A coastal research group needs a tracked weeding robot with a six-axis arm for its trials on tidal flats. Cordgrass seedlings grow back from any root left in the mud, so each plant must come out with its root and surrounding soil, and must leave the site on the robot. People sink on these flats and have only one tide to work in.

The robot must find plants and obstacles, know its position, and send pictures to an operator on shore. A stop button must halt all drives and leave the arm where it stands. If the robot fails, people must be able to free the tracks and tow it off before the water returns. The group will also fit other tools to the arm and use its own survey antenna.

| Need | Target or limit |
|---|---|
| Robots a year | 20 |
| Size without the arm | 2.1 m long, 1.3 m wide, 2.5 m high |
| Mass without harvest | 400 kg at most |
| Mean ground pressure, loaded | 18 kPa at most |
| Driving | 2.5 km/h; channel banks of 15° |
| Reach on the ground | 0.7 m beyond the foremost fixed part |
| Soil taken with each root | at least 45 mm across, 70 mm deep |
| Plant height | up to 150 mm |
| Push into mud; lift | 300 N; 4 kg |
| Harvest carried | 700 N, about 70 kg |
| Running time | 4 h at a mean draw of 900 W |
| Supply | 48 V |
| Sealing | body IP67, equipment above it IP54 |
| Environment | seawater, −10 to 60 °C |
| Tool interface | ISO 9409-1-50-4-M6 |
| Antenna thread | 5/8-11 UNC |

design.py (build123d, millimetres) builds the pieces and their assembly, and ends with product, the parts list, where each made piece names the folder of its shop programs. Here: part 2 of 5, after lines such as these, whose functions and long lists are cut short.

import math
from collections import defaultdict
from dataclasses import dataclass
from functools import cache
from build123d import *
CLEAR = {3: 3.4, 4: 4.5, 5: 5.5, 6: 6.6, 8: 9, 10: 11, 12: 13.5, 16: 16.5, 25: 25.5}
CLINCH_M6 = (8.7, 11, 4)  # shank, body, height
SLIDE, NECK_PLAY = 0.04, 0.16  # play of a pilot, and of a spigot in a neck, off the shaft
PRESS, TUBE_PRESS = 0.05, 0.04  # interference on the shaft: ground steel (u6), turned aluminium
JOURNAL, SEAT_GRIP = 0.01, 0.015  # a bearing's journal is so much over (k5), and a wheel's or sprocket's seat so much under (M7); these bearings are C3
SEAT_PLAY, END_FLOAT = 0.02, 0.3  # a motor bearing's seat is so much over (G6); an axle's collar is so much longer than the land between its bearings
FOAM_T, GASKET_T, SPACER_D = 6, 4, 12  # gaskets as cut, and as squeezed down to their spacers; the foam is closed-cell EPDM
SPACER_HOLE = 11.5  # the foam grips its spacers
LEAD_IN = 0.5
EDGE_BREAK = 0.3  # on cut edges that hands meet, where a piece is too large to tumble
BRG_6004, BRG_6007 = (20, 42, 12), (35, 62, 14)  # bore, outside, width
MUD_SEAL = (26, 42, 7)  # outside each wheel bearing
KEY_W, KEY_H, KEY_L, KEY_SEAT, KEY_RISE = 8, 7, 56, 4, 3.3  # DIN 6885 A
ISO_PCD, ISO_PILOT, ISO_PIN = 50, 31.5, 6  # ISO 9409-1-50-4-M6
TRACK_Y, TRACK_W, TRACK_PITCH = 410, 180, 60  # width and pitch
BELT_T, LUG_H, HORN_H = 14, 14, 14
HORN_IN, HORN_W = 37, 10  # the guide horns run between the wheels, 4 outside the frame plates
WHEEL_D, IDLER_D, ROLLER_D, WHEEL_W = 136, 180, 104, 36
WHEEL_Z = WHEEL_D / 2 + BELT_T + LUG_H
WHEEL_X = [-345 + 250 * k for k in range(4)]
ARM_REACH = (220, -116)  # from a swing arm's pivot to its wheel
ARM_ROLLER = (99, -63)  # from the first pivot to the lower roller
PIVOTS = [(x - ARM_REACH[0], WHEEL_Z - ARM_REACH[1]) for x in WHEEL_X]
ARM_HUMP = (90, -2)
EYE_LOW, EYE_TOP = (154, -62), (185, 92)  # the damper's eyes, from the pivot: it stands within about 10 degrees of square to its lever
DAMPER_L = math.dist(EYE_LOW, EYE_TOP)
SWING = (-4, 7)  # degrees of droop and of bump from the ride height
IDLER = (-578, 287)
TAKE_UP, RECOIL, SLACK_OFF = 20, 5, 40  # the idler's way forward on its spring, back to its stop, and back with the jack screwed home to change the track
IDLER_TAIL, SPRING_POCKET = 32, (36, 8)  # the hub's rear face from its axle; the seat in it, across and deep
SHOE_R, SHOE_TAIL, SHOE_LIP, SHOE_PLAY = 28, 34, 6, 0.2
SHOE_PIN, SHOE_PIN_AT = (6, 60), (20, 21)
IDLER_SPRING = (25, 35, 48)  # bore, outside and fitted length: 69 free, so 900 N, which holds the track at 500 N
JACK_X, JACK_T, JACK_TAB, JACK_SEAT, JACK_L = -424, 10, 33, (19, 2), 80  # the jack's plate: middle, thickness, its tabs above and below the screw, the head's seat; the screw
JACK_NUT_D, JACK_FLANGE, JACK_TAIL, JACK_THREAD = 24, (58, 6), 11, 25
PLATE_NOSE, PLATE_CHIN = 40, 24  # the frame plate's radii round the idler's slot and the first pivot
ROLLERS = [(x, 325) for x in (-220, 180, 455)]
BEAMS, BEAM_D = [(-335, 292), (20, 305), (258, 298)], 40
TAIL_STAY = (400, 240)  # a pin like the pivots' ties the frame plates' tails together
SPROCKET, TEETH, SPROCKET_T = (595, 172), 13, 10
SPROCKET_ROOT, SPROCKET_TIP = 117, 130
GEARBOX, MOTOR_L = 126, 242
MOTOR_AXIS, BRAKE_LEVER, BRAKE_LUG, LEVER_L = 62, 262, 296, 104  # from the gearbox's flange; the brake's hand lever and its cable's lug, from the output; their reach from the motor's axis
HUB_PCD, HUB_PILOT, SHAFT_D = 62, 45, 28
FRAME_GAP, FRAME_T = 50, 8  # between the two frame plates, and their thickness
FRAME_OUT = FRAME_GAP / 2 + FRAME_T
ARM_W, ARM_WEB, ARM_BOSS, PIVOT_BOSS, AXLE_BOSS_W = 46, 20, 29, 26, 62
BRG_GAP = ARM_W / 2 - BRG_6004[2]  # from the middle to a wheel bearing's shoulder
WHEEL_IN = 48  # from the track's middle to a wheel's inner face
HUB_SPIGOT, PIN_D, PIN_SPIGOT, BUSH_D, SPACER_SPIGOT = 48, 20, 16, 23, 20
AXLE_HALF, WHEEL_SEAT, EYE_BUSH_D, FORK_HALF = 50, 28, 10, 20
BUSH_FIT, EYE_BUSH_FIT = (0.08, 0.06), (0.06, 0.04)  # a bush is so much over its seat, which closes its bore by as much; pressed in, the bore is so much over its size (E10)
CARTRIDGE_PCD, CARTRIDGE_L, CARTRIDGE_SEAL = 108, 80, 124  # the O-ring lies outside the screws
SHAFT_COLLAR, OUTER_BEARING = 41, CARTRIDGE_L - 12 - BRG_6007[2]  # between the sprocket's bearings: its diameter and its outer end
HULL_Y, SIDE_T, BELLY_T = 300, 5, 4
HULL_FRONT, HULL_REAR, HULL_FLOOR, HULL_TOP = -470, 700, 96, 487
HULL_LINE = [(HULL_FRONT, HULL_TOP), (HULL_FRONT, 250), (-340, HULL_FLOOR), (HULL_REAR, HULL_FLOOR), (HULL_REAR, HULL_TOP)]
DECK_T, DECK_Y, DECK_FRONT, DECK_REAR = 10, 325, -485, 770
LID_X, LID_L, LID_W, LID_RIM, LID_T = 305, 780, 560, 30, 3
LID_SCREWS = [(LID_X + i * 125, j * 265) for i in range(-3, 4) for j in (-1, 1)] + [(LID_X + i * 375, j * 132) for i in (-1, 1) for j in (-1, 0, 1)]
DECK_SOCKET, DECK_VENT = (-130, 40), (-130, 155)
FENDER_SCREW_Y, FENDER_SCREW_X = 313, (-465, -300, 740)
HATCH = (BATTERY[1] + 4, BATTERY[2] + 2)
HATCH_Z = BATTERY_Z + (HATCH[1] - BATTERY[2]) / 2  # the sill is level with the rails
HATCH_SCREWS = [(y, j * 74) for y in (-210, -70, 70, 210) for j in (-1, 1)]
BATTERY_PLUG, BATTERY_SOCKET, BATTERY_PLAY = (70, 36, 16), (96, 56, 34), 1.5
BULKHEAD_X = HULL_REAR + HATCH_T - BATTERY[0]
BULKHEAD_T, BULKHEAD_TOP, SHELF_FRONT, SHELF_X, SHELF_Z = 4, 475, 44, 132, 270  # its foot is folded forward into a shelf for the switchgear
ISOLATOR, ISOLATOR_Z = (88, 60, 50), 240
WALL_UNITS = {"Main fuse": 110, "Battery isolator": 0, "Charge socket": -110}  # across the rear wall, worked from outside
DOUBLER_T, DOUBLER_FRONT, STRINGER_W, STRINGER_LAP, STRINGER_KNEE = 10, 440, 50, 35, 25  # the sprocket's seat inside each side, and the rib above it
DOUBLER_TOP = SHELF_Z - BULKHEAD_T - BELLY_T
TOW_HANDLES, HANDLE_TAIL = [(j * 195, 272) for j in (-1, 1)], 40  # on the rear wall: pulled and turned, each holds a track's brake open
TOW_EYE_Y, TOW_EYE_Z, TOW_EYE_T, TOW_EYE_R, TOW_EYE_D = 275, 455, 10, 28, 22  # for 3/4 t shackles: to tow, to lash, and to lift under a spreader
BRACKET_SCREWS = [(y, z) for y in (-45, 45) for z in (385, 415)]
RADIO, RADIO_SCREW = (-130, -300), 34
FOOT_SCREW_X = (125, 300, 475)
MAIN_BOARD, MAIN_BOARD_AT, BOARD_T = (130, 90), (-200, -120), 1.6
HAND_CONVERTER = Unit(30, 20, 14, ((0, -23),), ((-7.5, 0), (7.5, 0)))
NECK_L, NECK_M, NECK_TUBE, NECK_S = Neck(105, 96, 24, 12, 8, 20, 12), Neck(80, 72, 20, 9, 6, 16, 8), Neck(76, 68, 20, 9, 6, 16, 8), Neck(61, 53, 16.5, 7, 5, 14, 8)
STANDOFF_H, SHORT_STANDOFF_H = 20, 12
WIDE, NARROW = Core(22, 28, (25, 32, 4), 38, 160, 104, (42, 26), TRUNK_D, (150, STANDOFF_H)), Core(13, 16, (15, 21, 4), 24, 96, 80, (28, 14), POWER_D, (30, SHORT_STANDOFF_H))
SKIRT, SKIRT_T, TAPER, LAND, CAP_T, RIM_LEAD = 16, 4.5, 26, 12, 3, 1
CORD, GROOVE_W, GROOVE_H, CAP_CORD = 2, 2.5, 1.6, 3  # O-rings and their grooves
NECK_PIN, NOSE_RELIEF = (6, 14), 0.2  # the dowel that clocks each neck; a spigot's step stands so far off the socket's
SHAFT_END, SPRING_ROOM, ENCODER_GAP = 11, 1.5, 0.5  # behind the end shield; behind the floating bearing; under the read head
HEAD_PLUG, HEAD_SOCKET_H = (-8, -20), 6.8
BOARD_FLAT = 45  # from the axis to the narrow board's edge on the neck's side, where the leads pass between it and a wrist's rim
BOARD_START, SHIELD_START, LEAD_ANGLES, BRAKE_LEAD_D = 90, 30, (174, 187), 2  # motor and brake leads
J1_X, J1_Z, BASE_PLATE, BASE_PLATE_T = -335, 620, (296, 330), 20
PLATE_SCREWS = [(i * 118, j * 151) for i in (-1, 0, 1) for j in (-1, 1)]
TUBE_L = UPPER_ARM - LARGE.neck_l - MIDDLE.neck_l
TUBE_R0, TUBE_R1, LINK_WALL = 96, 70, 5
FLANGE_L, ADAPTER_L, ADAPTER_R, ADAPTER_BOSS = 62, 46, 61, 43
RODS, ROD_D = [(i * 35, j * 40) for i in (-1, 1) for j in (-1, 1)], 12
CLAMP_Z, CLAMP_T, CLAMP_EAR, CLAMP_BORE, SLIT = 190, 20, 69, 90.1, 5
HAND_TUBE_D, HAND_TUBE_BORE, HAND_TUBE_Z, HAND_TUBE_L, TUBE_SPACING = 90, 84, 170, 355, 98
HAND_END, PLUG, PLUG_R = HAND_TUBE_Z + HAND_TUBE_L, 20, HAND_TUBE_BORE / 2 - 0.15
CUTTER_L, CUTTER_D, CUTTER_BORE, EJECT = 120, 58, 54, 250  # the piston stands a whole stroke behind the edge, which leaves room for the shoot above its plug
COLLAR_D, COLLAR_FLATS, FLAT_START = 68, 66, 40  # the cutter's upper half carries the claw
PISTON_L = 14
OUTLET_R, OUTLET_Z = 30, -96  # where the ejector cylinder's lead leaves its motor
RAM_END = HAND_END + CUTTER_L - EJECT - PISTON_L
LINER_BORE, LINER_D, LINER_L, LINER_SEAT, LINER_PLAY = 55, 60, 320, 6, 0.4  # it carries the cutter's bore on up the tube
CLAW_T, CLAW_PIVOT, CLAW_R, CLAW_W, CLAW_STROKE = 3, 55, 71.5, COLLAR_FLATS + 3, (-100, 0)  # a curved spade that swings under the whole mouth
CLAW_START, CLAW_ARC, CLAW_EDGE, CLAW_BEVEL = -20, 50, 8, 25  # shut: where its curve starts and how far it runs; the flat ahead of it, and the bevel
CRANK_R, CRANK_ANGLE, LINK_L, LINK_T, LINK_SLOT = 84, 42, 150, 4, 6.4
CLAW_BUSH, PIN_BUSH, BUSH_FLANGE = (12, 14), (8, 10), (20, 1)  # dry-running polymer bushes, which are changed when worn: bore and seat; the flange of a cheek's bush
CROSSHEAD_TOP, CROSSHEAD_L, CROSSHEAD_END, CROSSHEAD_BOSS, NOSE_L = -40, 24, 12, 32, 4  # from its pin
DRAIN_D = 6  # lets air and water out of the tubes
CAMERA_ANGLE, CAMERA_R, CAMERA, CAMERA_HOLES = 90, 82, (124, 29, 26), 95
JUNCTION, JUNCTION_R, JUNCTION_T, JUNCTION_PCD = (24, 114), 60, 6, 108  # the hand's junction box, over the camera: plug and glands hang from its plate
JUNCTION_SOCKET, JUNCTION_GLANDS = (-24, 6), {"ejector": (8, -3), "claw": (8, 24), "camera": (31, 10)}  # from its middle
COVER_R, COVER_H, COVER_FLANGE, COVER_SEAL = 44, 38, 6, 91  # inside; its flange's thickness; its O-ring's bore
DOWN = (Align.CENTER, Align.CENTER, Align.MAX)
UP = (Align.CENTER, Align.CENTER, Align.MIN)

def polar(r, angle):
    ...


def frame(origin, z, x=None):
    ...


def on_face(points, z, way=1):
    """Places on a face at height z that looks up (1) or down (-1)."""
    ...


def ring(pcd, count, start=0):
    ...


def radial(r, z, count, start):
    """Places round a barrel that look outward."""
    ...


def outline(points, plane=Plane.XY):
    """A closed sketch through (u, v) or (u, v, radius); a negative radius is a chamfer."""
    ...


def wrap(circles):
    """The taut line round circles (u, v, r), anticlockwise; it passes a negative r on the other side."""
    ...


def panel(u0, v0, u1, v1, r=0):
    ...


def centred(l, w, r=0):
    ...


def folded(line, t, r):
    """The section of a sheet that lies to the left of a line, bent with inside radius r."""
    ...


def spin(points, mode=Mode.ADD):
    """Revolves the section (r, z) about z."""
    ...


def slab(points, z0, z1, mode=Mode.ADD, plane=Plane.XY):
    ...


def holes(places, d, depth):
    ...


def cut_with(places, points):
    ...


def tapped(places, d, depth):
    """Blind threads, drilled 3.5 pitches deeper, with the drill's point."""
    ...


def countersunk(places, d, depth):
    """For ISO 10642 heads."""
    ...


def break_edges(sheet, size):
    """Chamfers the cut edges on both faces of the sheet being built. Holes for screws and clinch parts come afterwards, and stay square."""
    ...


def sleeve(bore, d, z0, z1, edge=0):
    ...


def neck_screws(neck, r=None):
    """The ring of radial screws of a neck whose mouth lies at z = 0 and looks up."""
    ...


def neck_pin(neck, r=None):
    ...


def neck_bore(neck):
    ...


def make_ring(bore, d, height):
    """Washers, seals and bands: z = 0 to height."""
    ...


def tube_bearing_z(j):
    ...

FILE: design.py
@cache
def make_motor_case(j):
    seat, bore, pilot, front = (j.bearing[1] + SEAT_PLAY) / 2, j.stator_d / 2 + 0.03, (j.register - SEAT_PLAY) / 2, j.gear_end - 1.8
    rim = j.gear_d / 2 - 0.25  # clear of the housing: the gear's register alone centres the motor
    with BuildPart() as p:
        spin([(seat - 1.5, front), (pilot, front, -0.3), (pilot, j.gear_end), (rim, j.gear_end), (rim, j.ledge_z, -LEAD_IN), (j.case_r, j.ledge_z), (j.case_r, j.case_end, -LEAD_IN), (bore, j.case_end, -LEAD_IN), (bore, j.stator_z),
              (bore - 3, j.stator_z), (bore - 3, j.stator_z - 4), (seat, j.stator_z - 4, -LEAD_IN), (seat, j.bearing_z), (seat - 1.5, j.bearing_z)])
        holes(on_face(ring(j.fix_pcd, j.fix_count, 180 / j.fix_count), j.ledge_z), CLEAR[j.fix_screw[0]], j.ledge_z - j.gear_end)
        tapped(on_face(ring(j.shield_pcd, 3, SHIELD_START), j.case_end), 4, 10)
    return p.part


@cache
def make_stator(j):
    with BuildPart() as p:
        spin(sleeve(j.air_d, j.stator_d, j.stator_z, j.stator_z + j.stack + 12, 1))
    return p.part


@cache
def make_rotor(j):
    with BuildPart() as p:
        spin(sleeve(j.rotor_seat, j.air_d - 1.2, j.stator_z + 6, j.stator_z + j.stack + 6))
    return p.part


@cache
def make_rotor_shaft(j):
    c, wave, seat, brake, rotor = j.core, (j.wave_seat + PRESS) / 2, (j.bearing[0] + JOURNAL) / 2, (j.brake_seat + PRESS) / 2, j.rotor_seat / 2 - 0.03
    front, end, bore, inside = j.bearing_z + j.bearing[2], j.shield_top + SHAFT_END, c.shaft_bore / 2, (c.bearing[1] + SEAT_PLAY) / 2
    with BuildPart() as p:
        spin([(bore, j.gear_face + 5), (wave, j.gear_face + 5, -LEAD_IN), (wave, j.gear_end - 6), (seat, j.gear_end - 6, -0.2), (seat, front), (seat + 1.5, front), (seat + 1.5, front + 3),
              (rotor + 2, front + 3), (rotor + 2, j.stator_z + 6), (rotor, j.stator_z + 6), (rotor, j.brake_z + 2, -LEAD_IN), (brake, j.brake_z + 2), (brake, j.shield_z, -0.3), (seat, j.shield_z),
              (seat, j.shield_top + 2, -0.3), (c.seat / 2 - 0.02, j.shield_top + 2), (c.seat / 2 - 0.02, end, -0.3), (inside, end, -0.3), (inside, tube_bearing_z(j) - 1), (bore, tube_bearing_z(j) - 1)])
    return p.part


@cache
def make_brake_body(j):
    with BuildPart() as p:
        bore, back, clear = j.brake_seat / 2 + 4.5, j.shield_z - 0.2, j.bearing[1] / 2 + 0.5  # its back stands clear of the floating bearing
        spin([(bore, j.brake_z), (j.brake_d / 2, j.brake_z), (j.brake_d / 2, j.shield_z), (clear, j.shield_z), (clear, back), (bore - 2.5, back), (bore - 2.5, j.brake_z + 17), (bore, j.brake_z + 17)])
        spin(sleeve(j.brake_seat, j.brake_d - 10, j.brake_z + 4.8, j.brake_z + 7.2), Mode.SUBTRACT)
        holes(on_face(ring(j.brake_pcd, 3, SHIELD_START), j.shield_z), 4, 10)
    return p.part


@cache
def make_brake_disc(j):
    with BuildPart() as p:
        spin(sleeve(j.brake_seat, j.brake_seat + 8, j.brake_z + 2, j.brake_z + 16))
        spin(sleeve(j.brake_seat + 4, j.brake_d - 12, j.brake_z + 5, j.brake_z + 7))
    return p.part


@cache
def make_end_shield(j):
    """The rear bearing floats in it, against a wave spring."""
    seat, pilot, lip = (j.bearing[1] + SEAT_PLAY) / 2, j.stator_d / 2, j.shield_z + j.bearing[2] + SPRING_ROOM
    hole = j.bearing[1] / 2 - 0.25 * (j.bearing[1] - j.bearing[0])
    with BuildPart() as p:
        spin([(seat, j.shield_z, -LEAD_IN), (pilot, j.shield_z, -LEAD_IN), (pilot, j.case_end), (j.case_r, j.case_end), (j.case_r, j.shield_top, -LEAD_IN), (hole, j.shield_top), (hole, lip), (seat, lip)])
        holes(on_face(ring(j.shield_pcd, 3, SHIELD_START) + ring(j.brake_pcd, 3, SHIELD_START), j.shield_top), CLEAR[4], 20)
        holes(on_face(board_posts(j.core), j.shield_top), 3, 20)
        for angle, d in zip(LEAD_ANGLES, j.lead_holes):
            holes(on_face([polar(j.lead_r, angle)], j.shield_top), d, 20)
    return p.part


@cache
def make_motor_encoder(c):
    """z = 0 is the end shield's face, as for the output's ring."""
    r, top = c.seat / 2, STANDOFF_H - ENCODER_GAP
    with BuildPart() as p:
        spin([(r, 2), (r + 3, 2), (r + 3, 7), (r + 15, 7), (r + 15, top), (r + 8, top), (r + 8, SHAFT_END), (r, SHAFT_END)])
    return p.part


@cache
def make_output_encoder(c):
    """Its hub stops on the inner ring of the tube's bearing."""
    r, top = c.bearing[0] / 2 + 0.03, STANDOFF_H - ENCODER_GAP
    with BuildPart() as p:
        spin([(r, SHAFT_END), (r + 0.9, SHAFT_END), (r + 0.9, SHAFT_END + 1), (r + 3, SHAFT_END + 1), (r + 3, top - 4), (c.seat / 2 + 7, top - 4), (c.seat / 2 + 7, top), (r, top)])
    return p.part


def board_posts(c):
    return ring(c.posts, 3, BOARD_START)


def ring_board(c, hole, d):
    spin(sleeve(hole, d, 0, BOARD_T))
    holes(on_face(board_posts(c), BOARD_T), 3.2, BOARD_T)
    slab(panel(-d, -c.notch[1] / 2, -c.notch[0], c.notch[1] / 2, 2), 0, BOARD_T, Mode.SUBTRACT)


@cache
def make_read_head(c):
    """Reads both rings from above; its header stands in a socket under the drive board."""
    with BuildPart() as p:
        ring_board(c, c.shaft_bore, c.posts + 9)
        with Locations((*HEAD_PLUG, BOARD_T)):
            Box(4, 6, SHORT_STANDOFF_H - HEAD_SOCKET_H, align=UP)
    return p.part


@cache
def make_drive_board(c=NARROW):
    with BuildPart() as p:
        ring_board(c, c.tube, c.board)
        if c is NARROW:
            slab(panel(BOARD_FLAT, -c.board, c.board, c.board), 0, BOARD_T, Mode.SUBTRACT)
    return p.part


def upper_arm_r(z):
    return TUBE_R0 + (TUBE_R1 - TUBE_R0) * (z - 20) / (TUBE_L - 36)


@cache
def make_strap(r, loop=8):
    """Round a link of radius r and the hand's cable beside it, at +x."""
    with BuildPart() as p:
        for grow, mode in ((1.5, Mode.ADD), (0, Mode.SUBTRACT)):
            extrude(Face(Wire(wrap([(0, 0, r + grow), (r + loop, 0, loop + grow)]))), 3, both=True, mode=mode)
    return p.part


# ================================================================ hand
def tube_screws(z, r=HAND_TUBE_D / 2):
    return radial(r, z, 3, 90)


@cache
def make_tool_flange():
    """Its face is that of ISO 9409-1-50-4-M6; z = 0 is the neck's mouth."""
    n, face = NECK_S, -FLANGE_L
    with BuildPart() as p:
        spin([(ISO_PILOT / 2, face, -LEAD_IN), (n.r - 4, face, -2), (n.r - 4, -26), (n.r, -18), (n.r, 0), *neck_bore(n), (n.bore - 2, -n.depth - 1), (n.bore - 2, face + 12, 1), (ISO_PILOT / 2, face + 12)])
        holes(on_face(ring(ISO_PCD, 4, 45), face, -1), 6, 12)
        holes(on_face([(ISO_PCD / 2, 0)], face, -1), ISO_PIN, 12)
        countersunk(neck_screws(n), n.screw, 10)
        holes(neck_pin(n), NECK_PIN[0], 10)
    return p.part


def camera_screws():
    return [polar(ADAPTER_R - 8, CAMERA_ANGLE + a) for a in (-14, 14)]


@cache
def make_tool_adapter():
    pilot = (ISO_PILOT - SLIDE) / 2
    with BuildPart() as p:
        spin([(0, -5), (pilot, -5, -LEAD_IN), (pilot, 0), (ADAPTER_BOSS, 0, -1), (ADAPTER_BOSS, ADAPTER_L - 10), (ADAPTER_R, ADAPTER_L - 10, -1), (ADAPTER_R, ADAPTER_L, -1), (36, ADAPTER_L), (36, 12, 1), (0, 12)])
        holes(on_face(ring(ISO_PCD, 4, 45), 12), CLEAR[6], 12)
        holes(on_face([(ISO_PCD / 2, 0)], 12), ISO_PIN + 0.2, 12)
        holes(on_face(RODS, ADAPTER_L), CLEAR[6], 10)
        holes(on_face(camera_screws(), ADAPTER_L), 4, 10)
    return p.part


@cache
def make_hand_rod():
    length = CLAMP_Z - ADAPTER_L
    with BuildPart() as p:
        spin([(0, 0), (ROD_D / 2, 0, -LEAD_IN), (ROD_D / 2, length, -LEAD_IN), (0, length)])
        tapped(on_face([(0, 0)], length) + on_face([(0, 0)], 0, -1), 6, 13)
    return p.part


def clamp_screws():
    return [frame((x, -12, CLAMP_T / 2), (0, -1, 0)) for x in (7 - CLAMP_EAR, TUBE_SPACING + CLAMP_EAR - 7)]


def clamp_outline():
    far, tip = TUBE_SPACING, CLAMP_EAR - 1.5
    half = [(-tip, -10.5, 1.5), (-55, -16.5, -4.5), (*RODS[0], 8), (0, 0, 52), (far, 0, 52), (far + 55, -16.5, -4.5), (far + tip, -10.5, 1.5)]
    return Face(Wire(wrap(half + [(x, -y, r) for x, y, r in half[::-1]])))


@cache
def make_clamp_plate():
    """Two slit collars in one plate."""
    with BuildPart() as p:
        extrude(clamp_outline(), CLAMP_T)
        holes(on_face([(0, 0), (TUBE_SPACING, 0)], CLAMP_T), CLAMP_BORE, CLAMP_T)
        holes(on_face(RODS, CLAMP_T), CLEAR[6], CLAMP_T)
        holes(clamp_screws(), 6, 24)
        holes(clamp_screws(), CLEAR[6], 12)
        for x0, x1 in ((-CLAMP_EAR, -40), (TUBE_SPACING + 40, TUBE_SPACING + CLAMP_EAR)):
            slab(panel(x0, -SLIT / 2, x1, SLIT / 2), 0, CLAMP_T, Mode.SUBTRACT)
    return p.part


def tube_drain():
    return radial(HAND_TUBE_D / 2, HAND_TUBE_L - PLUG - DRAIN_D, 1, 270)


@cache
def make_hand_tube():
    with BuildPart() as p:
        spin(sleeve(HAND_TUBE_BORE, HAND_TUBE_D, 0, HAND_TUBE_L))
        holes(tube_screws(PLUG / 2) + tube_screws(HAND_TUBE_L - PLUG / 2), CLEAR[5], 5)
        holes(tube_drain(), DRAIN_D, 5)
    return p.part


def cutter_section():
    seat = (LINER_D + LINER_PLAY) / 2
    return [(CUTTER_BORE / 2, LINER_SEAT - PLUG, -LEAD_IN), (seat, LINER_SEAT - PLUG), (seat, -PLUG, -LEAD_IN),
            (PLUG_R, -PLUG, -1), (PLUG_R, 0), (HAND_TUBE_D / 2, 0), (HAND_TUBE_D / 2, 2), (COLLAR_D / 2, 8), (COLLAR_D / 2, CLAW_PIVOT + 8), (CUTTER_D / 2, CLAW_PIVOT + 22),
            (CUTTER_D / 2, CUTTER_L - 6), (CUTTER_BORE / 2 + 0.3, CUTTER_L), (CUTTER_BORE / 2, CUTTER_L)]  # bevelled edge


def claw_pivots():
    return radial(COLLAR_FLATS / 2, CLAW_PIVOT, 2, 90)


@cache
def make_cutter():
    with BuildPart() as p:
        spin(cutter_section())
        for j in (-1, 1):
            slab(panel(-20, j * COLLAR_FLATS / 2, 20, j * COLLAR_D), FLAT_START, CUTTER_L, Mode.SUBTRACT)
        holes(claw_pivots(), 6, 8)
        holes(tube_screws(-PLUG / 2, PLUG_R + 0.1), 5, 16)
    return p.part


def piston_section():
    r = CUTTER_BORE / 2 - 0.2
    return [(0, 0), (r, 0, -1.5), (r, PISTON_L, -1), (0, PISTON_L)]


@cache
def make_piston():
    with BuildPart() as p:
        spin(piston_section())
        holes(on_face([(0, 0)], PISTON_L), 8, PISTON_L)
    return p.part


def liner_vent():
    return radial(LINER_D / 2, 20, 1, 270)


@cache
def make_core_liner():
    with BuildPart() as p:
        spin(sleeve(LINER_BORE, LINER_D, 0, LINER_L))
        holes(liner_vent(), DRAIN_D, 5)
    return p.part


def on_claw(r, angle):
    """A place from the claw's pivot, across and down the tool; the angle runs from the mouth toward the second tube."""
    return polar(r, 90 - angle)


def crosshead_z():
    """Its pin, from the tubes' lower end, with the claw shut."""
    x, z = on_claw(CRANK_R, CRANK_ANGLE)
    return CLAW_PIVOT + z - math.sqrt(LINK_L ** 2 - (TUBE_SPACING - x) ** 2)


def claw_swing():
    """Degrees that the ram's stroke opens the claw."""
    x, z = TUBE_SPACING, crosshead_z() + CLAW_STROKE[0] - CLAW_PIVOT
    far = math.hypot(x, z)
    return math.degrees(math.atan2(x, z) - math.acos((far ** 2 + CRANK_R ** 2 - LINK_L ** 2) / (2 * far * CRANK_R))) - CRANK_ANGLE


def claw_head_section():
    return [(33, -PLUG), (PLUG_R, -PLUG, -1), (PLUG_R, 0), (HAND_TUBE_D / 2, 0), (HAND_TUBE_D / 2, NOSE_L, -2), (0, NOSE_L), (0, 0), (33, 0)]


HEAD_SLOT_X, HEAD_SLOT_L = -14, 34


@cache
def make_claw_head():
    """It keeps clods out of the second tube; the link passes through its slot."""
    with BuildPart() as p:
        spin(claw_head_section())
        slab([(x + HEAD_SLOT_X, y, r) for x, y, r in centred(HEAD_SLOT_L, LINK_SLOT, LINK_SLOT / 2)], 0, NOSE_L, Mode.SUBTRACT)
        holes(tube_screws(-PLUG / 2, PLUG_R + 0.1), 5, 10)
    return p.part


@cache
def make_claw():
    """The spade: z = 0 is the hollow face where its curve starts, and the edge points to -x. It shears the root against the cutter's far lip and holds the plug in."""
    with BuildPart() as p:
        slab([(-CLAW_EDGE, 0), (-CLAW_EDGE + CLAW_T / math.tan(math.radians(CLAW_BEVEL)), -CLAW_T), (0, -CLAW_T), (0, 0)], -CLAW_W / 2, CLAW_W / 2, plane=Plane.XZ)
        revolve(outline(panel(-CLAW_W / 2, -CLAW_T, CLAW_W / 2, 0), Plane.YZ), Axis((0, 0, CLAW_R), (0, -1, 0)), CLAW_ARC)
    return p.part


@cache
def make_claw_cheek():
    """About the claw's pivot, as the lug: x toward the second tube, y down the tool."""
    with BuildPart() as p:
        extrude(Face(Wire(wrap([(0, 0, 13), (*on_claw(CLAW_R + 8, CLAW_START + CLAW_ARC), 1), (0, CLAW_R + 20, 1), (*on_claw(CLAW_R + 8, CLAW_START - 4), 1)]))), CLAW_T)
        Cylinder(CLAW_R + CLAW_T, CLAW_T, align=UP, mode=Mode.INTERSECT)
        holes(on_face([(0, 0)], CLAW_T), CLAW_BUSH[1], CLAW_T)
    return p.part


@cache
def make_claw_lug():
    pin = on_claw(CRANK_R, CRANK_ANGLE)
    with BuildPart() as p:
        extrude(Face(Wire(wrap([(*pin, 11), (*on_claw(CLAW_R + 10, 14), 4), (*on_claw(CLAW_R, 2), 4), (*on_claw(CLAW_R - 6, 24), 4)]))), CLAW_T)
        Cylinder(CLAW_R + CLAW_T, CLAW_T, align=UP, mode=Mode.SUBTRACT)
        holes(on_face([pin], CLAW_T), CLEAR[6], CLAW_T)
    return p.part


@cache
def make_claw_link():
    with BuildPart() as p:
        slab(panel(0, -7, LINK_L, 7), -LINK_T / 2, LINK_T / 2)
        for x, d in ((0, CLAW_BUSH[1]), (LINK_L, PIN_BUSH[1])):
            with Locations((x, 0)):
                Cylinder(10.5, LINK_T)
                Cylinder(d / 2, LINK_T, mode=Mode.SUBTRACT)
    return p.part


@cache
def make_claw_bush(size, length, flanged=False):
    """z = 0 to length; the flange lies under z = 0."""
    bore, d = size[0] + 0.1, size[1] + 0.06
    with BuildPart() as p:
        spin(sleeve(bore, d, 0, length))
        if flanged:
            spin(sleeve(bore, BUSH_FLANGE[0], -BUSH_FLANGE[1], 0))
    return p.part


def crosshead_section():
    r, boss, low = HAND_TUBE_BORE / 2 - 0.4, CROSSHEAD_BOSS / 2, CROSSHEAD_TOP + CROSSHEAD_L
    return [(0, CROSSHEAD_TOP), (r, CROSSHEAD_TOP, -1), (r, low, -1), (boss, low), (boss, CROSSHEAD_END, -1), (0, CROSSHEAD_END)]


@cache
def make_crosshead():
    """It slides in the second tube and keeps the link's side thrust off the ram; z = 0 is its pin."""
    with BuildPart() as p:
        spin(crosshead_section())
        slab(centred(2 * CROSSHEAD_BOSS, LINK_SLOT), -CROSSHEAD_END, CROSSHEAD_END, Mode.SUBTRACT)
        holes(radial(CROSSHEAD_BOSS / 2, 0, 1, 90), 8, CROSSHEAD_BOSS)
        tapped(on_face([(0, 0)], CROSSHEAD_TOP, -1), 8, 16)
    return p.part


def ram_end(ejector):
    """From the tube's mouth: the ram's shoulder as drawn, and the cylinder's end."""
    shoulder = RAM_END - HAND_TUBE_Z if ejector else HAND_TUBE_L + crosshead_z() + CROSSHEAD_TOP
    return shoulder, shoulder - 4 + (0 if ejector else CLAW_STROKE[0])


@cache
def make_cylinder_case(ejector):
    """An electric cylinder whose flange sits in the tube's mouth at z = 0; the piston's travel ends in its bore."""
    end, stroke = ram_end(ejector)[1], EJECT if ejector else -CLAW_STROKE[0]
    with BuildPart() as p:
        head = [(0, -150), (19, -150, -2), (19, -80), (31, -80, -2), (31, -3)] if ejector else [(0, -28), (9, -28), (9, -20), (42, -20, -3), (42, -12), (36, -10), (36, -3)]
        pilot = [((LINER_BORE - LINER_PLAY) / 2, PLUG), ((LINER_BORE - LINER_PLAY) / 2, PLUG + 8, -1), (24, PLUG + 8)] if ejector else [(24, PLUG)]
        spin([*head, (HAND_TUBE_D / 2, -3), (HAND_TUBE_D / 2, 0), (PLUG_R, 0), (PLUG_R, PLUG), *pilot, (24, end), (10.05, end), (10.05, end - 16), (14.05, end - 16),
              (14.05, end - 26 - stroke), (0, end - 26 - stroke)])
        holes(tube_screws(PLUG / 2, PLUG_R + 0.1), 5, 12)
        if ejector:
            with Locations(frame((OUTLET_R, 0, OUTLET_Z), (1, 0, 0))):
                Cylinder(6, OUTLET_R - 16, align=DOWN)
    return p.part


@cache
def make_cylinder_ram(ejector):
    shoulder, end = ram_end(ejector)
    back = end - 26 - (EJECT if ejector else 0)
    with BuildPart() as p:
        spin([(0, back), (14, back), (14, back + 10), (10, back + 10), (10, shoulder), (4, shoulder), (4, shoulder + 13), (0, shoulder + 13)])
    return p.part


def camera_holes(y=CAMERA_R):
    return [(i * CAMERA_HOLES / 2, y) for i in (-1, 1)]


@cache
def make_camera_plate():
    half = [(22, ADAPTER_R - 15, 4), (24, CAMERA_R - 14, 6), (CAMERA_HOLES / 2 + 9, CAMERA_R - 12, 4), (CAMERA_HOLES / 2 + 9, CAMERA_R + 12, 4)]
    with BuildPart() as p:
        slab(half + [(-x, y, r) for x, y, r in half[::-1]], 0, 3)
        holes(on_face(camera_screws() + camera_holes(), 3), CLEAR[4], 3)
    return p.part


@cache
def make_depth_camera():
    l, w, h = CAMERA
    with BuildPart() as p:
        slab(centred(l, w, 13), 0, h)
        slab(centred(l - 6, w - 6, 10), h - 0.5, h, Mode.SUBTRACT)  # its window
        holes(on_face(camera_holes(0), 0, -1), 4, 7)
    return p.part


def cover_screws():
    return ring(JUNCTION_PCD, 4, 30)


def junction_bolts():
    """The far rods' screws, from the junction box's middle."""
    return [(x - JUNCTION[0], y - JUNCTION[1]) for x, y in RODS if y > 0]


@cache
def make_junction_plate():
    """z = 0 is the face under the cover; its fork lies on the adapter's flange."""
    (x0, y0), (x1, y1) = junction_bolts()
    with BuildPart() as p:
        extrude(Face(Wire(wrap([(x0 - 3, y0 - 4, 15), (x1 + 3, y1 - 4, 15), (0, 0, JUNCTION_R)]))), JUNCTION_T)
        holes(on_face([(-JUNCTION[0], -JUNCTION[1])], JUNCTION_T), 2 * ADAPTER_BOSS + 1, JUNCTION_T)
        holes(on_face(junction_bolts(), JUNCTION_T), CLEAR[6], JUNCTION_T)
        holes(on_face([JUNCTION_SOCKET], JUNCTION_T), 25, JUNCTION_T)
        holes(on_face(JUNCTION_GLANDS.values(), JUNCTION_T), 16, JUNCTION_T)
        holes(on_face(cover_screws() + HAND_CONVERTER.screws(), JUNCTION_T), 4, JUNCTION_T)
    return p.part


@cache
def make_junction_cover():
    r, top = COVER_R + CAP_T, COVER_H + CAP_T
    with BuildPart() as p:
        spin([(COVER_R, 0), (JUNCTION_R, 0), (JUNCTION_R, COVER_FLANGE, -1), (r, COVER_FLANGE, 2), (r, top, 6), (0, top), (0, COVER_H), (COVER_R, COVER_H, 3)])
        spin(sleeve(COVER_SEAL, COVER_SEAL + 2.6 * CAP_CORD, 0, 0.8 * CAP_CORD), Mode.SUBTRACT)
        holes(on_face([(x, -y) for x, y in cover_screws()], COVER_FLANGE), CLEAR[4], COVER_FLANGE)
    return p.part


# ================================================================ running gear: x along the robot, y up, z across
def track_wheels(grow):
    low = (PIVOTS[0][0] + ARM_ROLLER[0], PIVOTS[0][1] + ARM_ROLLER[1])
    return [(x, y, r + grow) for x, y, r in ((WHEEL_X[0], WHEEL_Z, WHEEL_D / 2), (WHEEL_X[3], WHEEL_Z, WHEEL_D / 2), (*SPROCKET, SPROCKET_ROOT), (*ROLLERS[2], ROLLER_D / 2), (*IDLER, IDLER_D / 2), (*low, ROLLER_D / 2))]


def track_stations():
    """A place at each half pitch of the belt's middle line, from the sprocket's rearmost tooth; y looks inward."""
    edges = wrap(track_wheels(BELT_T / 2))
    total = sum(e.length for e in edges)
    count = 2 * round(total / TRACK_PITCH)
    start = sum(e.length for e in edges[:4]) + edges[4].param_at_point((SPROCKET[0] + SPROCKET_ROOT + BELT_T / 2, SPROCKET[1])) * edges[4].length
    places = []
    for k in range(count):
        s = (start + total * k / count) % total
        for e in edges:
            if s <= e.length:
                break
            s -= e.length
        places.append(frame(e @ (s / e.length), (0, 0, 1), e % (s / e.length)))
    return places

@cache
def make_track():
    stations, half, t = track_stations(), TRACK_W / 2, BELT_T / 2
    lug = Solid.extrude(outline([(-14, 3 - t), (-7, -t - LUG_H), (7, -t - LUG_H), (14, 3 - t)], Plane.XY.offset(12)), (0, 0, half - 14))
    horn = Solid.extrude(outline([(-9, t - 2), (9, t - 2), (4, t + HORN_H), (-4, t + HORN_H)], Plane.XY.offset(HORN_IN)), (0, 0, HORN_W))
    with BuildPart() as p:
        extrude(Face(Wire(wrap(track_wheels(BELT_T)))), half, both=True)
        extrude(Face(Wire(wrap(track_wheels(0)))), half, both=True, mode=Mode.SUBTRACT)
        add([s * Pos(0, 0, shift) * block for s in stations[1::2] for block, shift in ((lug, 0), (lug, -half - 10), (horn, 0), (horn, -2 * HORN_IN - HORN_W))])
        with Locations(*stations[::2]):  # the sprocket's teeth run in these
            Box(30, 2 * BELT_T, SPROCKET_T + 4, mode=Mode.SUBTRACT)
    return p.part


def damper_eyes():
    return [(x + EYE_TOP[0], z + EYE_TOP[1]) for x, z in PIVOTS]


def shoe_outline(grow=0, ahead=0, behind=0):
    """An idler's slide shoe, about the axle; drawn out ahead and behind, the slot in which it runs."""
    r, tail = SHOE_R + grow, SHOE_TAIL + grow + behind
    return [(-r - ahead, -r, r), (tail, -r, 4 + grow), (tail, r, 4 + grow), (-r - ahead, r, r)]


@cache
def make_frame_plate():
    edge, waist = 338, 234
    lower = [corner for x, z in PIVOTS[1:] for corner in ((x - 58, waist, 15), (x - 26, z - 27, 20), (x + 26, z - 27, 20), (x + 62, waist, 15))]
    upper = [corner for x, z in ROLLERS[1::-1] for corner in ((x + 60, edge, 20), (x + 20, z + 34, 30), (x - 20, z + 34, 30), (x - 60, edge, 20))]
    (x0, z0), (xr, zr), nose = PIVOTS[0], ROLLERS[2], IDLER[0] - TAKE_UP - PLATE_NOSE
    with BuildPart() as p:
        slab([(nose, edge - 6, PLATE_NOSE), (nose, 274, PLATE_NOSE), (x0 - 12, z0 - PLATE_CHIN, PLATE_CHIN), (x0 + 26, z0 - PLATE_CHIN, 20), (x0 + 85, waist, 15), *lower, (310, waist, 15), (356, 182, 15), (445, 232, 25),
              (xr + 34, zr - 14, 30), (xr + 34, zr + 34, 30), (xr - 20, zr + 34, 30), (xr - 60, edge, 20), *upper], 0, FRAME_T)
        holes(on_face(ROLLERS, FRAME_T), HUB_SPIGOT + 0.3, FRAME_T)
        with Locations(IDLER):
            add(Solid.extrude(outline(shoe_outline(SHOE_PLAY, TAKE_UP - SHOE_PLAY, SLACK_OFF)), (0, 0, FRAME_T)), mode=Mode.SUBTRACT)
        with Locations((JACK_X, IDLER[1])), GridLocations(0, 2 * JACK_TAB, 1, 2):  # for the jack plate's tabs
            Box(JACK_T + 0.3, JACK_T + 0.3, FRAME_T, align=UP, mode=Mode.SUBTRACT)
        holes(on_face([*PIVOTS, TAIL_STAY], FRAME_T), PIN_SPIGOT, FRAME_T)
        holes(on_face(BEAMS, FRAME_T), SPACER_SPIGOT + 0.3, FRAME_T)
        holes(on_face(damper_eyes(), FRAME_T), 8.4, FRAME_T)
        for window in ([(-470, 264), (-405, 272), (-405, 305), (-470, 310)], [(-295, 268), (-190, 262), (-215, 286), (-300, 290)], [(-98, 270), (0, 270), (-28, 298), (-85, 294)],
                       [(38, 250), (106, 250), (64, 284)], [(236, 250), (350, 250), (298, 292)]):
            slab([(*corner, 3) for corner in window], 0, FRAME_T, Mode.SUBTRACT)
    return p.part


def bearing_seats(half):
    """The bore for two wheel bearings and their mud seals, from z = -half to half."""
    seat, land = (BRG_6004[1] - SEAT_GRIP) / 2, BRG_GAP - END_FLOAT / 2
    return [(seat, half, -LEAD_IN), (seat, land), (seat - 2.5, land), (seat - 2.5, -land), (seat, -land), (seat, -half, -LEAD_IN)]


def bore_for_axles(spots, half):
    seat = (BRG_6004[1] - SEAT_GRIP) / 2
    cut_with([Pos(*spot) for spot in spots], [(0, -half), (0, half), (seat + LEAD_IN, half), (seat, half - LEAD_IN), *bearing_seats(0)[1:5], (seat, LEAD_IN - half), (seat + LEAD_IN, -half)])


ARM_SLOPE = math.degrees(math.atan2(ARM_REACH[1], ARM_REACH[0]))


def on_arm(spot):
    """A place from the pivot, in the swing arm's own frame, whose x runs to the wheel."""
    return polar(math.hypot(*spot), math.degrees(math.atan2(spot[1], spot[0])) - ARM_SLOPE)


def arm_axles(front):
    return [on_arm(spot) for spot in [ARM_ROLLER] * front + [ARM_REACH]]


def arm_holes(front):
    return ((46, 12), (68, 7), (92, 12), (125, 7), (150, 7))[:2 if front else 5]


@cache
def make_swing_arm(front):
    axles = arm_axles(front)
    with BuildPart() as p:
        extrude(Face(Wire(wrap([(0, 0, PIVOT_BOSS), *[(*a, ARM_BOSS) for a in axles], (*on_arm((138, -12)), -24), (*on_arm(ARM_HUMP), 13)]))), ARM_WEB / 2, both=True)
        Cylinder(PIVOT_BOSS, ARM_W)
        with Locations(*axles):
            Cylinder(ARM_BOSS, AXLE_BOSS_W)
        bore_for_axles(axles, AXLE_BOSS_W / 2)
        holes(on_face([(0, 0)], ARM_W / 2), BUSH_D, ARM_W)
        holes(on_face([on_arm(EYE_LOW)], ARM_W / 2), EYE_BUSH_D, ARM_W)
        for along, d in arm_holes(front):
            mouth = [(0, 0), (d / 2 + EDGE_BREAK, 0), (d / 2, -EDGE_BREAK), (d / 2, -ARM_WEB / 2), (0, -ARM_WEB / 2)]
            cut_with(on_face([(along, 0)], ARM_WEB / 2) + on_face([(along, 0)], -ARM_WEB / 2, -1), mouth)
    return p.part


@cache
def make_bearing_hub():
    half, spigot = FRAME_OUT - 1, HUB_SPIGOT / 2
    with BuildPart() as p:
        spin([(spigot, -half, -LEAD_IN), (spigot, -FRAME_GAP / 2), (27, -FRAME_GAP / 2), (27, FRAME_GAP / 2), (spigot, FRAME_GAP / 2), (spigot, half, -LEAD_IN), *bearing_seats(half)])
    return p.part


@cache
def make_idler_hub():
    """It slides between the frame plates on two shoes; the tension spring sits in its tail."""
    r, corner = HUB_SPIGOT / 2 + 3, 6
    with BuildPart() as p:
        slab([(-r, -r, r), (IDLER_TAIL, -r, corner), (IDLER_TAIL, r, corner), (-r, r, r)], -ARM_W / 2, ARM_W / 2)
        Cylinder(HUB_SPIGOT / 2, 2 * FRAME_OUT - 2)
        bore_for_axles([(0, 0)], FRAME_OUT - 1)
        holes([frame((IDLER_TAIL, 0, 0), (1, 0, 0))], *SPRING_POCKET)
        holes(on_face([SHOE_PIN_AT], ARM_W / 2), SHOE_PIN[0], ARM_W)
    return p.part


SHOE_H, SHOE_FLANGE = FRAME_OUT - ARM_W / 2, (FRAME_GAP - ARM_W) / 2 - SHOE_PLAY


def shoe_holes():
    """One of the two takes the pin, so that the same shoe fits either side."""
    return [(SHOE_PIN_AT[0], j * SHOE_PIN_AT[1]) for j in (-1, 1)]


@cache
def make_idler_shoe():
    """z = 0 lies on the hub; the flange runs on the frame plate's inner face, the rest in its slot"""
    with BuildPart() as p:
        slab(shoe_outline(SHOE_LIP), 0, SHOE_FLANGE)
        slab(shoe_outline(), SHOE_FLANGE, SHOE_H)
        holes(on_face([(0, 0)], SHOE_H), HUB_SPIGOT + SHOE_PLAY, SHOE_H)
        holes(on_face(shoe_holes(), SHOE_H), SHOE_PIN[0] + SHOE_PLAY, SHOE_H)
    return p.part


@cache
def make_axle():
    seat, end = (BRG_6004[0] + JOURNAL) / 2, (BRG_6004[0] - SLIDE) / 2
    with BuildPart() as p:
        half = [(12.5, BRG_GAP), (seat, BRG_GAP), (seat, ARM_W / 2 - 1), (end, ARM_W / 2), (end, AXLE_HALF, -LEAD_IN), (0, AXLE_HALF)]
        spin([(r, -z, *edge) for r, z, *edge in half[::-1]] + half)
        tapped(on_face([(0, 0)], AXLE_HALF) + on_face([(0, 0)], -AXLE_HALF, -1), 8, 20)
    return p.part


def wheel_hub(face):
    """A wheel's section from its screw's seat to its inner face; z = 0 bears on the bearing."""
    seat, rim = BRG_6004[0] / 2, WHEEL_IN - ARM_W / 2
    return [(CLEAR[8] / 2, face), (CLEAR[8] / 2, WHEEL_SEAT), (seat, WHEEL_SEAT), (seat, 0, -LEAD_IN), (MUD_SEAL[0] / 2, 0, -0.3), (MUD_SEAL[0] / 2, 11), (15, 13), (15, rim)]


WHEEL_BACK = WHEEL_IN - ARM_W / 2
WHEEL_FACE = WHEEL_BACK + WHEEL_W
WHEEL_SCREW_Z, WHEEL_WEB, WHEEL_RIM = WHEEL_FACE - 7, 7, 5


def wheel_section(d):
    return [*wheel_hub(WHEEL_SCREW_Z), (d / 2, WHEEL_BACK, -1.5), (d / 2, WHEEL_FACE, -1.5), (8, WHEEL_FACE), (8, WHEEL_SCREW_Z)]


@cache
def make_wheel(d):
    """Road wheel or idler, with five large and five small windows."""
    inner = d / 2 - WHEEL_RIM - 1
    with BuildPart() as p:
        spin(wheel_section(d))
        spin(sleeve(30, d - 2 * WHEEL_RIM, WHEEL_BACK, WHEEL_FACE - WHEEL_WEB), Mode.SUBTRACT)
        for a in range(90, 450, 72):
            petal = [(0.26 * inner + 1, 0, 5), (0.64 * inner, -28, 6), (inner, -10, 6), (inner, 10, 6), (0.64 * inner, 28, 6)]
            for window, turn in ((petal, a), ([(0.7 * inner, 0, 2.6), (inner + 0.8, -13, 2.6), (inner + 0.8, 13, 2.6)], a + 36)):
                slab([(*polar(radius, turn + angle), corner) for radius, angle, corner in window], WHEEL_FACE - WHEEL_WEB, WHEEL_FACE, Mode.SUBTRACT)
    return p.part


@cache
def make_roller():
    r = ROLLER_D / 2
    with BuildPart() as p:
        spin([*wheel_hub(WHEEL_SEAT + 6), (r, WHEEL_BACK, -1.5), (r, WHEEL_FACE, -1.5), (r - 6, WHEEL_FACE), (r - 12, WHEEL_SEAT + 6, 6)])
    return p.part


def cross_pin(d, spigot):
    half = [(d / 2, FRAME_GAP / 2), (spigot / 2, FRAME_GAP / 2), (spigot / 2, FRAME_OUT - 0.5, -LEAD_IN)]
    return [(r, -z, *edge) for r, z, *edge in half[::-1]] + half


@cache
def make_pivot_pin():
    end = FRAME_OUT - 0.5
    with BuildPart() as p:
        spin([(0, -end), *cross_pin(PIN_D - SLIDE, PIN_SPIGOT - SLIDE), (0, end)])
        tapped(on_face([(0, 0)], end) + on_face([(0, 0)], -end, -1), 8, 16)
    return p.part


@cache
def make_jack_plate():
    """Its tabs stand in both frame plates; the jack screw's head turns in the seat"""
    side, end, top = FRAME_GAP / 2 - 0.2, FRAME_OUT - 0.5, JACK_TAB + JACK_T / 2
    half = [(end, -top), (end, JACK_T - top), (side, JACK_T - top), (side, top - JACK_T), (end, top - JACK_T), (end, top)]
    with BuildPart() as p:
        slab(half + [(-x, -y) for x, y in half], 0, JACK_T)
        holes(on_face([(0, 0)], JACK_T), *JACK_SEAT)
    return p.part


JACK_NOSE, JACK_FLATS = IDLER_SPRING[2] - RECOIL, FRAME_GAP - 0.6


def jack_nut_section():
    r, (d, t) = JACK_NUT_D / 2, JACK_FLANGE
    return [(0, -JACK_TAIL), (r, -JACK_TAIL, -LEAD_IN), (r, -t), (d / 2, -t), (d / 2, 0), (r, 0), (r, JACK_NOSE, -1), (0, JACK_NOSE)]


@cache
def make_jack_nut():
    """The spring's seat, at z = 0. The frame plates keep its flats from turning, so that it travels along the screw; its nose stops the idler's recoil"""
    bore, clear = CLEAR[10] / 2, JACK_NOSE + JACK_TAIL - JACK_THREAD
    with BuildPart() as p:
        spin(jack_nut_section())
        slab(centred(2 * JACK_FLANGE[0], JACK_FLATS), -JACK_TAIL, JACK_NOSE, Mode.INTERSECT)
        holes(on_face([(0, 0)], -JACK_TAIL, -1), 10, JACK_THREAD)
        cut_with(on_face([(0, 0)], JACK_NOSE), [(0, 0), (bore, 0), (bore, -clear), (0, -clear - bore * math.tan(math.radians(31)))])
    return p.part


@cache
def make_frame_spacer():
    end = FRAME_OUT - 0.5
    with BuildPart() as p:
        spin([(CLEAR[12] / 2, -end), *cross_pin(28, SPACER_SPIGOT), (CLEAR[12] / 2, end)])
    return p.part


@cache
def make_bush():
    bore, r = (PIN_D + sum(BUSH_FIT)) / 2, (BUSH_D + BUSH_FIT[0]) / 2
    with BuildPart() as p:
        spin([(bore, 1.8), (15, 1.8), (15, 0), (r, 0), (r, -15), (bore, -15)])
    return p.part


def damper_stroke():
    """How far the damper is pushed in from the ride height, at full droop and at full bump."""
    return [DAMPER_L - math.dist(polar(math.hypot(*EYE_LOW), math.degrees(math.atan2(EYE_LOW[1], EYE_LOW[0])) + angle), EYE_TOP) for angle in SWING]


SPRING_SEAT, SPRING_L, SPRING_D = 30, 105, 46  # at the ride height, where the robot's weight has taken a third of the travel
SPRING_WIRE, FRONT_SPRING_WIRE = 6.5, 7.5  # the front springs carry the arm's overhang and the track's pull
DAMPER_PISTON = 80


@cache
def make_damper_body():
    """z runs from the lower eye to the upper; the pins lie along y."""
    top, (piston, bump) = SPRING_SEAT + SPRING_L, (DAMPER_PISTON + stroke for stroke in damper_stroke())
    with BuildPart() as p:
        spin([(5.05, piston - 10), (12, piston - 10), (12, top), (SPRING_D / 2, top), (SPRING_D / 2, top + 4), (8, top + 4), (8, DAMPER_L - 6), (0, DAMPER_L - 6), (0, bump + 8),
              (9.05, bump + 8), (9.05, piston), (5.05, piston)])
        with Locations((0, 0, DAMPER_L)):
            Cylinder(10, FRAME_GAP - 0.4, rotation=(90, 0, 0))
            Cylinder(4.04, FRAME_GAP, rotation=(90, 0, 0), mode=Mode.SUBTRACT)
    return p.part


@cache
def make_damper_rod():
    with BuildPart() as p:
        slab([(-10, -10, 10), (10, -10, 10), (10, SPRING_SEAT - 4), (-10, SPRING_SEAT - 4)], -FORK_HALF, FORK_HALF, plane=Plane.XZ)
        slab(panel(-11, -11, 11, 20), -ARM_WEB / 2 - 0.2, ARM_WEB / 2 + 0.2, Mode.SUBTRACT, Plane.XZ)
        Cylinder(4, 2 * FORK_HALF, rotation=(90, 0, 0), mode=Mode.SUBTRACT)
        spin([(0, SPRING_SEAT - 4), (SPRING_D / 2, SPRING_SEAT - 4), (SPRING_D / 2, SPRING_SEAT), (12.5, SPRING_SEAT), (12.5, SPRING_SEAT + 4), (5, SPRING_SEAT + 4), (5, DAMPER_PISTON), (9, DAMPER_PISTON),
              (9, DAMPER_PISTON + 8), (0, DAMPER_PISTON + 8)])
    return p.part


@cache
def make_spring(wire=SPRING_WIRE):
    return make_ring(SPRING_D - 2 * wire, SPRING_D, SPRING_L)


@cache
def make_sprocket():
    with BuildPart() as p:
        with BuildSketch():
            Circle(SPROCKET_ROOT)
            with PolarLocations(0, TEETH):
                add(outline([(SPROCKET_ROOT - 4, -13.5), (SPROCKET_TIP, -7, 3), (SPROCKET_TIP, 7, 3), (SPROCKET_ROOT - 4, 13.5)]))
            Circle(HUB_PILOT / 2 + 0.15, mode=Mode.SUBTRACT)
            with PolarLocations(86, TEETH, 180 / TEETH):  # mud falls through these
                Circle(14, mode=Mode.SUBTRACT)
        extrude(amount=SPROCKET_T / 2, both=True)
        holes(on_face(ring(HUB_PCD, 6), SPROCKET_T / 2), 8, SPROCKET_T)
    return p.part


HUB_BACK, HUB_FACE, HUB_END, END_CAP_T = -22, 17, 40, 6  # the sprocket hub's faces, from the track's middle
SHAFT_IN = 205  # the shaft's inner end, from the robot's middle


@cache
def make_sprocket_hub():
    with BuildPart() as p:
        spin([(SHAFT_D / 2, HUB_BACK, -LEAD_IN), (HUB_PILOT / 2, HUB_BACK, -1), (HUB_PILOT / 2, SPROCKET_T / 2), (40, SPROCKET_T / 2), (40, HUB_FACE, -1), (HUB_PILOT / 2, HUB_FACE, 1), (HUB_PILOT / 2, HUB_END, -1),
              (SHAFT_D / 2, HUB_END, -LEAD_IN)])
        holes(on_face(ring(HUB_PCD, 6), HUB_FACE), CLEAR[8], HUB_FACE - SPROCKET_T / 2)
        slab(panel(0, -KEY_W / 2, SHAFT_D / 2 + KEY_RISE, KEY_W / 2), HUB_BACK, HUB_END, Mode.SUBTRACT)
    return p.part


def shaft_keys():
    return [frame((SHAFT_D / 2 - KEY_SEAT, 0, z), (1, 0, 0), (0, 0, 1)) for z in (SHAFT_IN + KEY_L / 2 + 8 - HULL_Y, TRACK_Y - HULL_Y + (HUB_BACK + HUB_END) / 2)]


@cache
def make_end_cap():
    with BuildPart() as p:
        spin([(CLEAR[10] / 2, 0), (19, 0), (19, END_CAP_T, -1), (CLEAR[10] / 2, END_CAP_T)])
    return p.part


@cache
def make_sprocket_shaft():
    """z = 0 is the hull's outer face. The end screw clamps the hub on the step from the bearing seat."""
    end, seat, width = SHAFT_D / 2 - 0.01, (BRG_6007[0] + JOURNAL) / 2, BRG_6007[2]
    hub, tip = TRACK_Y - HULL_Y + HUB_BACK, TRACK_Y - HULL_Y + HUB_END - 1
    with BuildPart() as p:
        spin([(0, SHAFT_IN - HULL_Y), (end, SHAFT_IN - HULL_Y, -1), (end, -2), (seat, -2, -LEAD_IN), (seat, width), (SHAFT_COLLAR / 2, width), (SHAFT_COLLAR / 2, OUTER_BEARING), (seat, OUTER_BEARING), (seat, hub, -0.3), (end, hub), (end, tip, -1), (0, tip)])
        for place in shaft_keys():
            slab(centred(KEY_L, KEY_W, KEY_W / 2), 0, KEY_H, Mode.SUBTRACT, Plane(place))
        tapped(on_face([(0, 0)], tip), 10, 22)
    return p.part


@cache
def make_cartridge():
    seat, seal = (BRG_6007[1] - SEAT_GRIP) / 2, CARTRIDGE_SEAL / 2
    with BuildPart() as p:
        spin([(seat, 0, -LEAD_IN), (seal, 0), (seal, 0.8 * CORD), (seal + 4, 0.8 * CORD), (seal + 4, 12, -1), (39, 12, 1), (39, CARTRIDGE_L, -1), (23.5, CARTRIDGE_L, -LEAD_IN), (23.5, CARTRIDGE_L - 7), (21, CARTRIDGE_L - 7),
              (21, CARTRIDGE_L - 10), (28.5, CARTRIDGE_L - 10), (28.5, CARTRIDGE_L - 11.7), (seat, CARTRIDGE_L - 11.7)])
        holes(on_face(ring(CARTRIDGE_PCD, 6), 12), CLEAR[8], 12)
    return p.part


@cache
def make_gear_motor():
    """Right-angle gearbox with a hollow output; z = 0 is its flange, the motor points along -x"""
    with BuildPart() as p:
        slab(centred(GEARBOX, GEARBOX, 14), -120, 0)
        with Locations(frame((-GEARBOX / 2, 0, -MOTOR_AXIS), (-1, 0, 0))):
            add(Solid.revolve(outline([(0, 0), (46, 0), (46, 50), (52, 50), (52, MOTOR_L - 55), (47, MOTOR_L - 55), (47, MOTOR_L, 4), (0, MOTOR_L)], Plane.XZ), 360, Axis.Z))
        with Locations((-BRAKE_LEVER, 0, -MOTOR_AXIS), (-BRAKE_LUG, 0, -MOTOR_AXIS)):  # the lever's travel is not drawn
            Box(4, 14, LEVER_L + 7, align=DOWN)
        holes(on_face([(0, 0)], -2), 50.2, 98)
        holes(on_face([(0, 0)], 0), 42, 2)
        holes(on_face(ring(CARTRIDGE_PCD, 6), 0), 8, 18)
    return p.part


@cache
def make_gear_motor_output():
    with BuildPart() as p:
        spin(sleeve(SHAFT_D, 50, -99.9, -2.1))
        slab(panel(0, -KEY_W / 2, SHAFT_D / 2 + KEY_RISE, KEY_W / 2), -100, 0, Mode.SUBTRACT)
    return p.part


BEND_R = 6


def drive_holes(t):
    holes(on_face([SPROCKET], t), 55, t)
    holes([Pos(*SPROCKET) * h for h in on_face(ring(CARTRIDGE_PCD, 6), t)], CLEAR[8], t)


@cache
def make_hull_side(edge=EDGE_BREAK):
    with BuildPart() as p:
        slab([HULL_LINE[0], *[(*c, BEND_R + BELLY_T) for c in HULL_LINE[1:-1]], HULL_LINE[-1]], 0, SIDE_T)
        break_edges(p, edge)
        holes(on_face(BEAMS, SIDE_T), BEAM_D + 0.3, SIDE_T)
        drive_holes(SIDE_T)
    return p.part


@cache
def make_drive_doubler():
    """It leads the overhung sprocket's moment into belly, rear wall and stringer"""
    low, rear = HULL_FLOOR + BELLY_T, HULL_REAR - BELLY_T
    with BuildPart() as p:
        slab([(DOUBLER_FRONT, low), (rear, low, -BEND_R), (rear, DOUBLER_TOP), (DOUBLER_FRONT, DOUBLER_TOP), (DOUBLER_FRONT + 40, (low + DOUBLER_TOP) / 2, 80)], 0, DOUBLER_T)
        drive_holes(DOUBLER_T)
    return p.part


@cache
def make_hull_stringer():
    """Along the side (y = 0), from under the bulkhead's shelf to a knee at the rear wall"""
    front, rear = BULKHEAD_X - STRINGER_LAP, HULL_REAR - BELLY_T
    with BuildPart() as p:
        slab([(front, 0), (rear, 0), (rear, STRINGER_W + STRINGER_KNEE), (rear - 10, STRINGER_W + STRINGER_KNEE), (rear - 10 - STRINGER_KNEE, STRINGER_W, 20), (front, STRINGER_W)], -BELLY_T / 2, BELLY_T / 2)
    return p.part


@cache
def make_tow_eye(rear):
    """In the corner between an end wall and the deck's overhang, next to the hull's side"""
    wall, lip, way = (HULL_REAR, DECK_REAR, 1) if rear else (HULL_FRONT, DECK_FRONT, -1)
    eye = lip + way * (TOW_EYE_R + 2)
    tip = eye + way * TOW_EYE_R
    with BuildPart() as p:
        slab([(wall, HULL_TOP), (tip, HULL_TOP, TOW_EYE_R), (tip, TOW_EYE_Z - 18, TOW_EYE_R), (wall + way * 8, HULL_TOP - 120), (wall, HULL_TOP - 120)], -TOW_EYE_T / 2, TOW_EYE_T / 2)
        holes(on_face([(eye, TOW_EYE_Z)], TOW_EYE_T / 2), TOW_EYE_D, TOW_EYE_T)
    return p.part


@cache
def make_tow_handle():
    """z = 0 is its flange; the handle's pull and turn are not drawn"""
    with BuildPart() as p:
        spin([(0, -HANDLE_TAIL), (5, -HANDLE_TAIL), (5, -16), (8, -16, -0.5), (8, 0), (7, 5), (7, 16), (4, 20), (4, 36), (0, 36)])
        slab(ring(24, 6), 0, 5)
        slab(centred(64, 14, 6), 34, 48)
    return p.part


def on_wall(points, x, way):
    """Places (y, z) on an upright face at x that looks to the rear (1) or the front (-1)."""
    return [frame((x, y, z), (way, 0, 0), (0, 1, 0)) for y, z in points]


def isolator_screws(y=0, z=0):
    return [(y - 30, z), (y + 30, z)]


def hatch_opening():
    return centred(*HATCH, 4)


@cache
def make_hull_belly():
    inside = HULL_Y - SIDE_T
    with BuildPart() as p:
        slab(folded(HULL_LINE, BELLY_T, BEND_R), -inside, inside, plane=Plane.XZ)
        slab([(y, z + HATCH_Z, r) for y, z, r in hatch_opening()], HULL_REAR - BELLY_T, HULL_REAR, Mode.SUBTRACT, Plane.YZ)
        holes(on_wall([(y, z + HATCH_Z) for y, z in HATCH_SCREWS], HULL_REAR, 1), CLINCH_M6[1] + 2, BELLY_T)  # the hatch frame's nuts stand in these
        for y in WALL_UNITS.values():
            holes(on_wall([(y, ISOLATOR_Z)], HULL_REAR, 1), 30, BELLY_T)
            holes(on_wall(isolator_screws(y, ISOLATOR_Z), HULL_REAR, 1), CLEAR[5], BELLY_T)
        holes(on_wall(BRACKET_SCREWS, HULL_FRONT, -1), CLINCH_M6[0], BELLY_T)
        holes(on_wall(TOW_HANDLES, HULL_REAR, 1), CLEAR[16], BELLY_T)
    return p.part


def fender_screws():
    return [*FENDER_SCREW_X, *FOOT_SCREW_X, RADIO[0] - RADIO_SCREW, RADIO[0] + RADIO_SCREW]


@cache
def make_deck_frame(edge=EDGE_BREAK):
    with BuildPart() as p:
        slab(panel(DECK_FRONT, -DECK_Y, DECK_REAR, DECK_Y, 8), 0, DECK_T)
        slab([(x + LID_X, y, r) for x, y, r in centred(LID_L - 2 * LID_RIM, LID_W - 2 * LID_RIM, 25)], 0, DECK_T, Mode.SUBTRACT)
        break_edges(p, edge)
        holes(on_face(LID_SCREWS, DECK_T), CLINCH_M6[0], DECK_T)
        holes(on_face([(x, j * FENDER_SCREW_Y) for x in fender_screws() for j in (-1, 1)], DECK_T), 6, DECK_T)
        holes(on_face([(J1_X + x, y) for x, y in PLATE_SCREWS], DECK_T), 10, DECK_T)
        holes(on_face([DECK_VENT], DECK_T), 16, DECK_T)
        holes(on_face([DECK_SOCKET], DECK_T), 25, DECK_T)
    return p.part


@cache
def make_deck_lid(t=LID_T, window=False):
    with BuildPart() as p:
        slab([(x + LID_X, y, r) for x, y, r in centred(LID_L, LID_W, 20)], 0, t)
        holes(on_face(LID_SCREWS, t), SPACER_HOLE if window else CLEAR[6], t)
        if window:
            slab([(x + LID_X, y, r) for x, y, r in centred(LID_L - 2 * LID_RIM, LID_W - 2 * LID_RIM, 25)], 0, t, Mode.SUBTRACT)
    return p.part


def make_deck_gasket():
    return make_deck_lid(FOAM_T, True)


@cache
def make_cross_beam():
    half = TRACK_Y - FRAME_OUT
    with BuildPart() as p:
        Cylinder(BEAM_D / 2, 2 * half)
        tapped(on_face([(0, 0)], half) + on_face([(0, 0)], -half, -1), 12, 28)
    return p.part


def socket_screws():
    return [(i * (BATTERY_SOCKET[0] / 2 + 7), 0) for i in (-1, 1)]


def on_shelf(spots):
    return on_face([(SHELF_X + x, y) for x, y in spots], SHELF_Z)
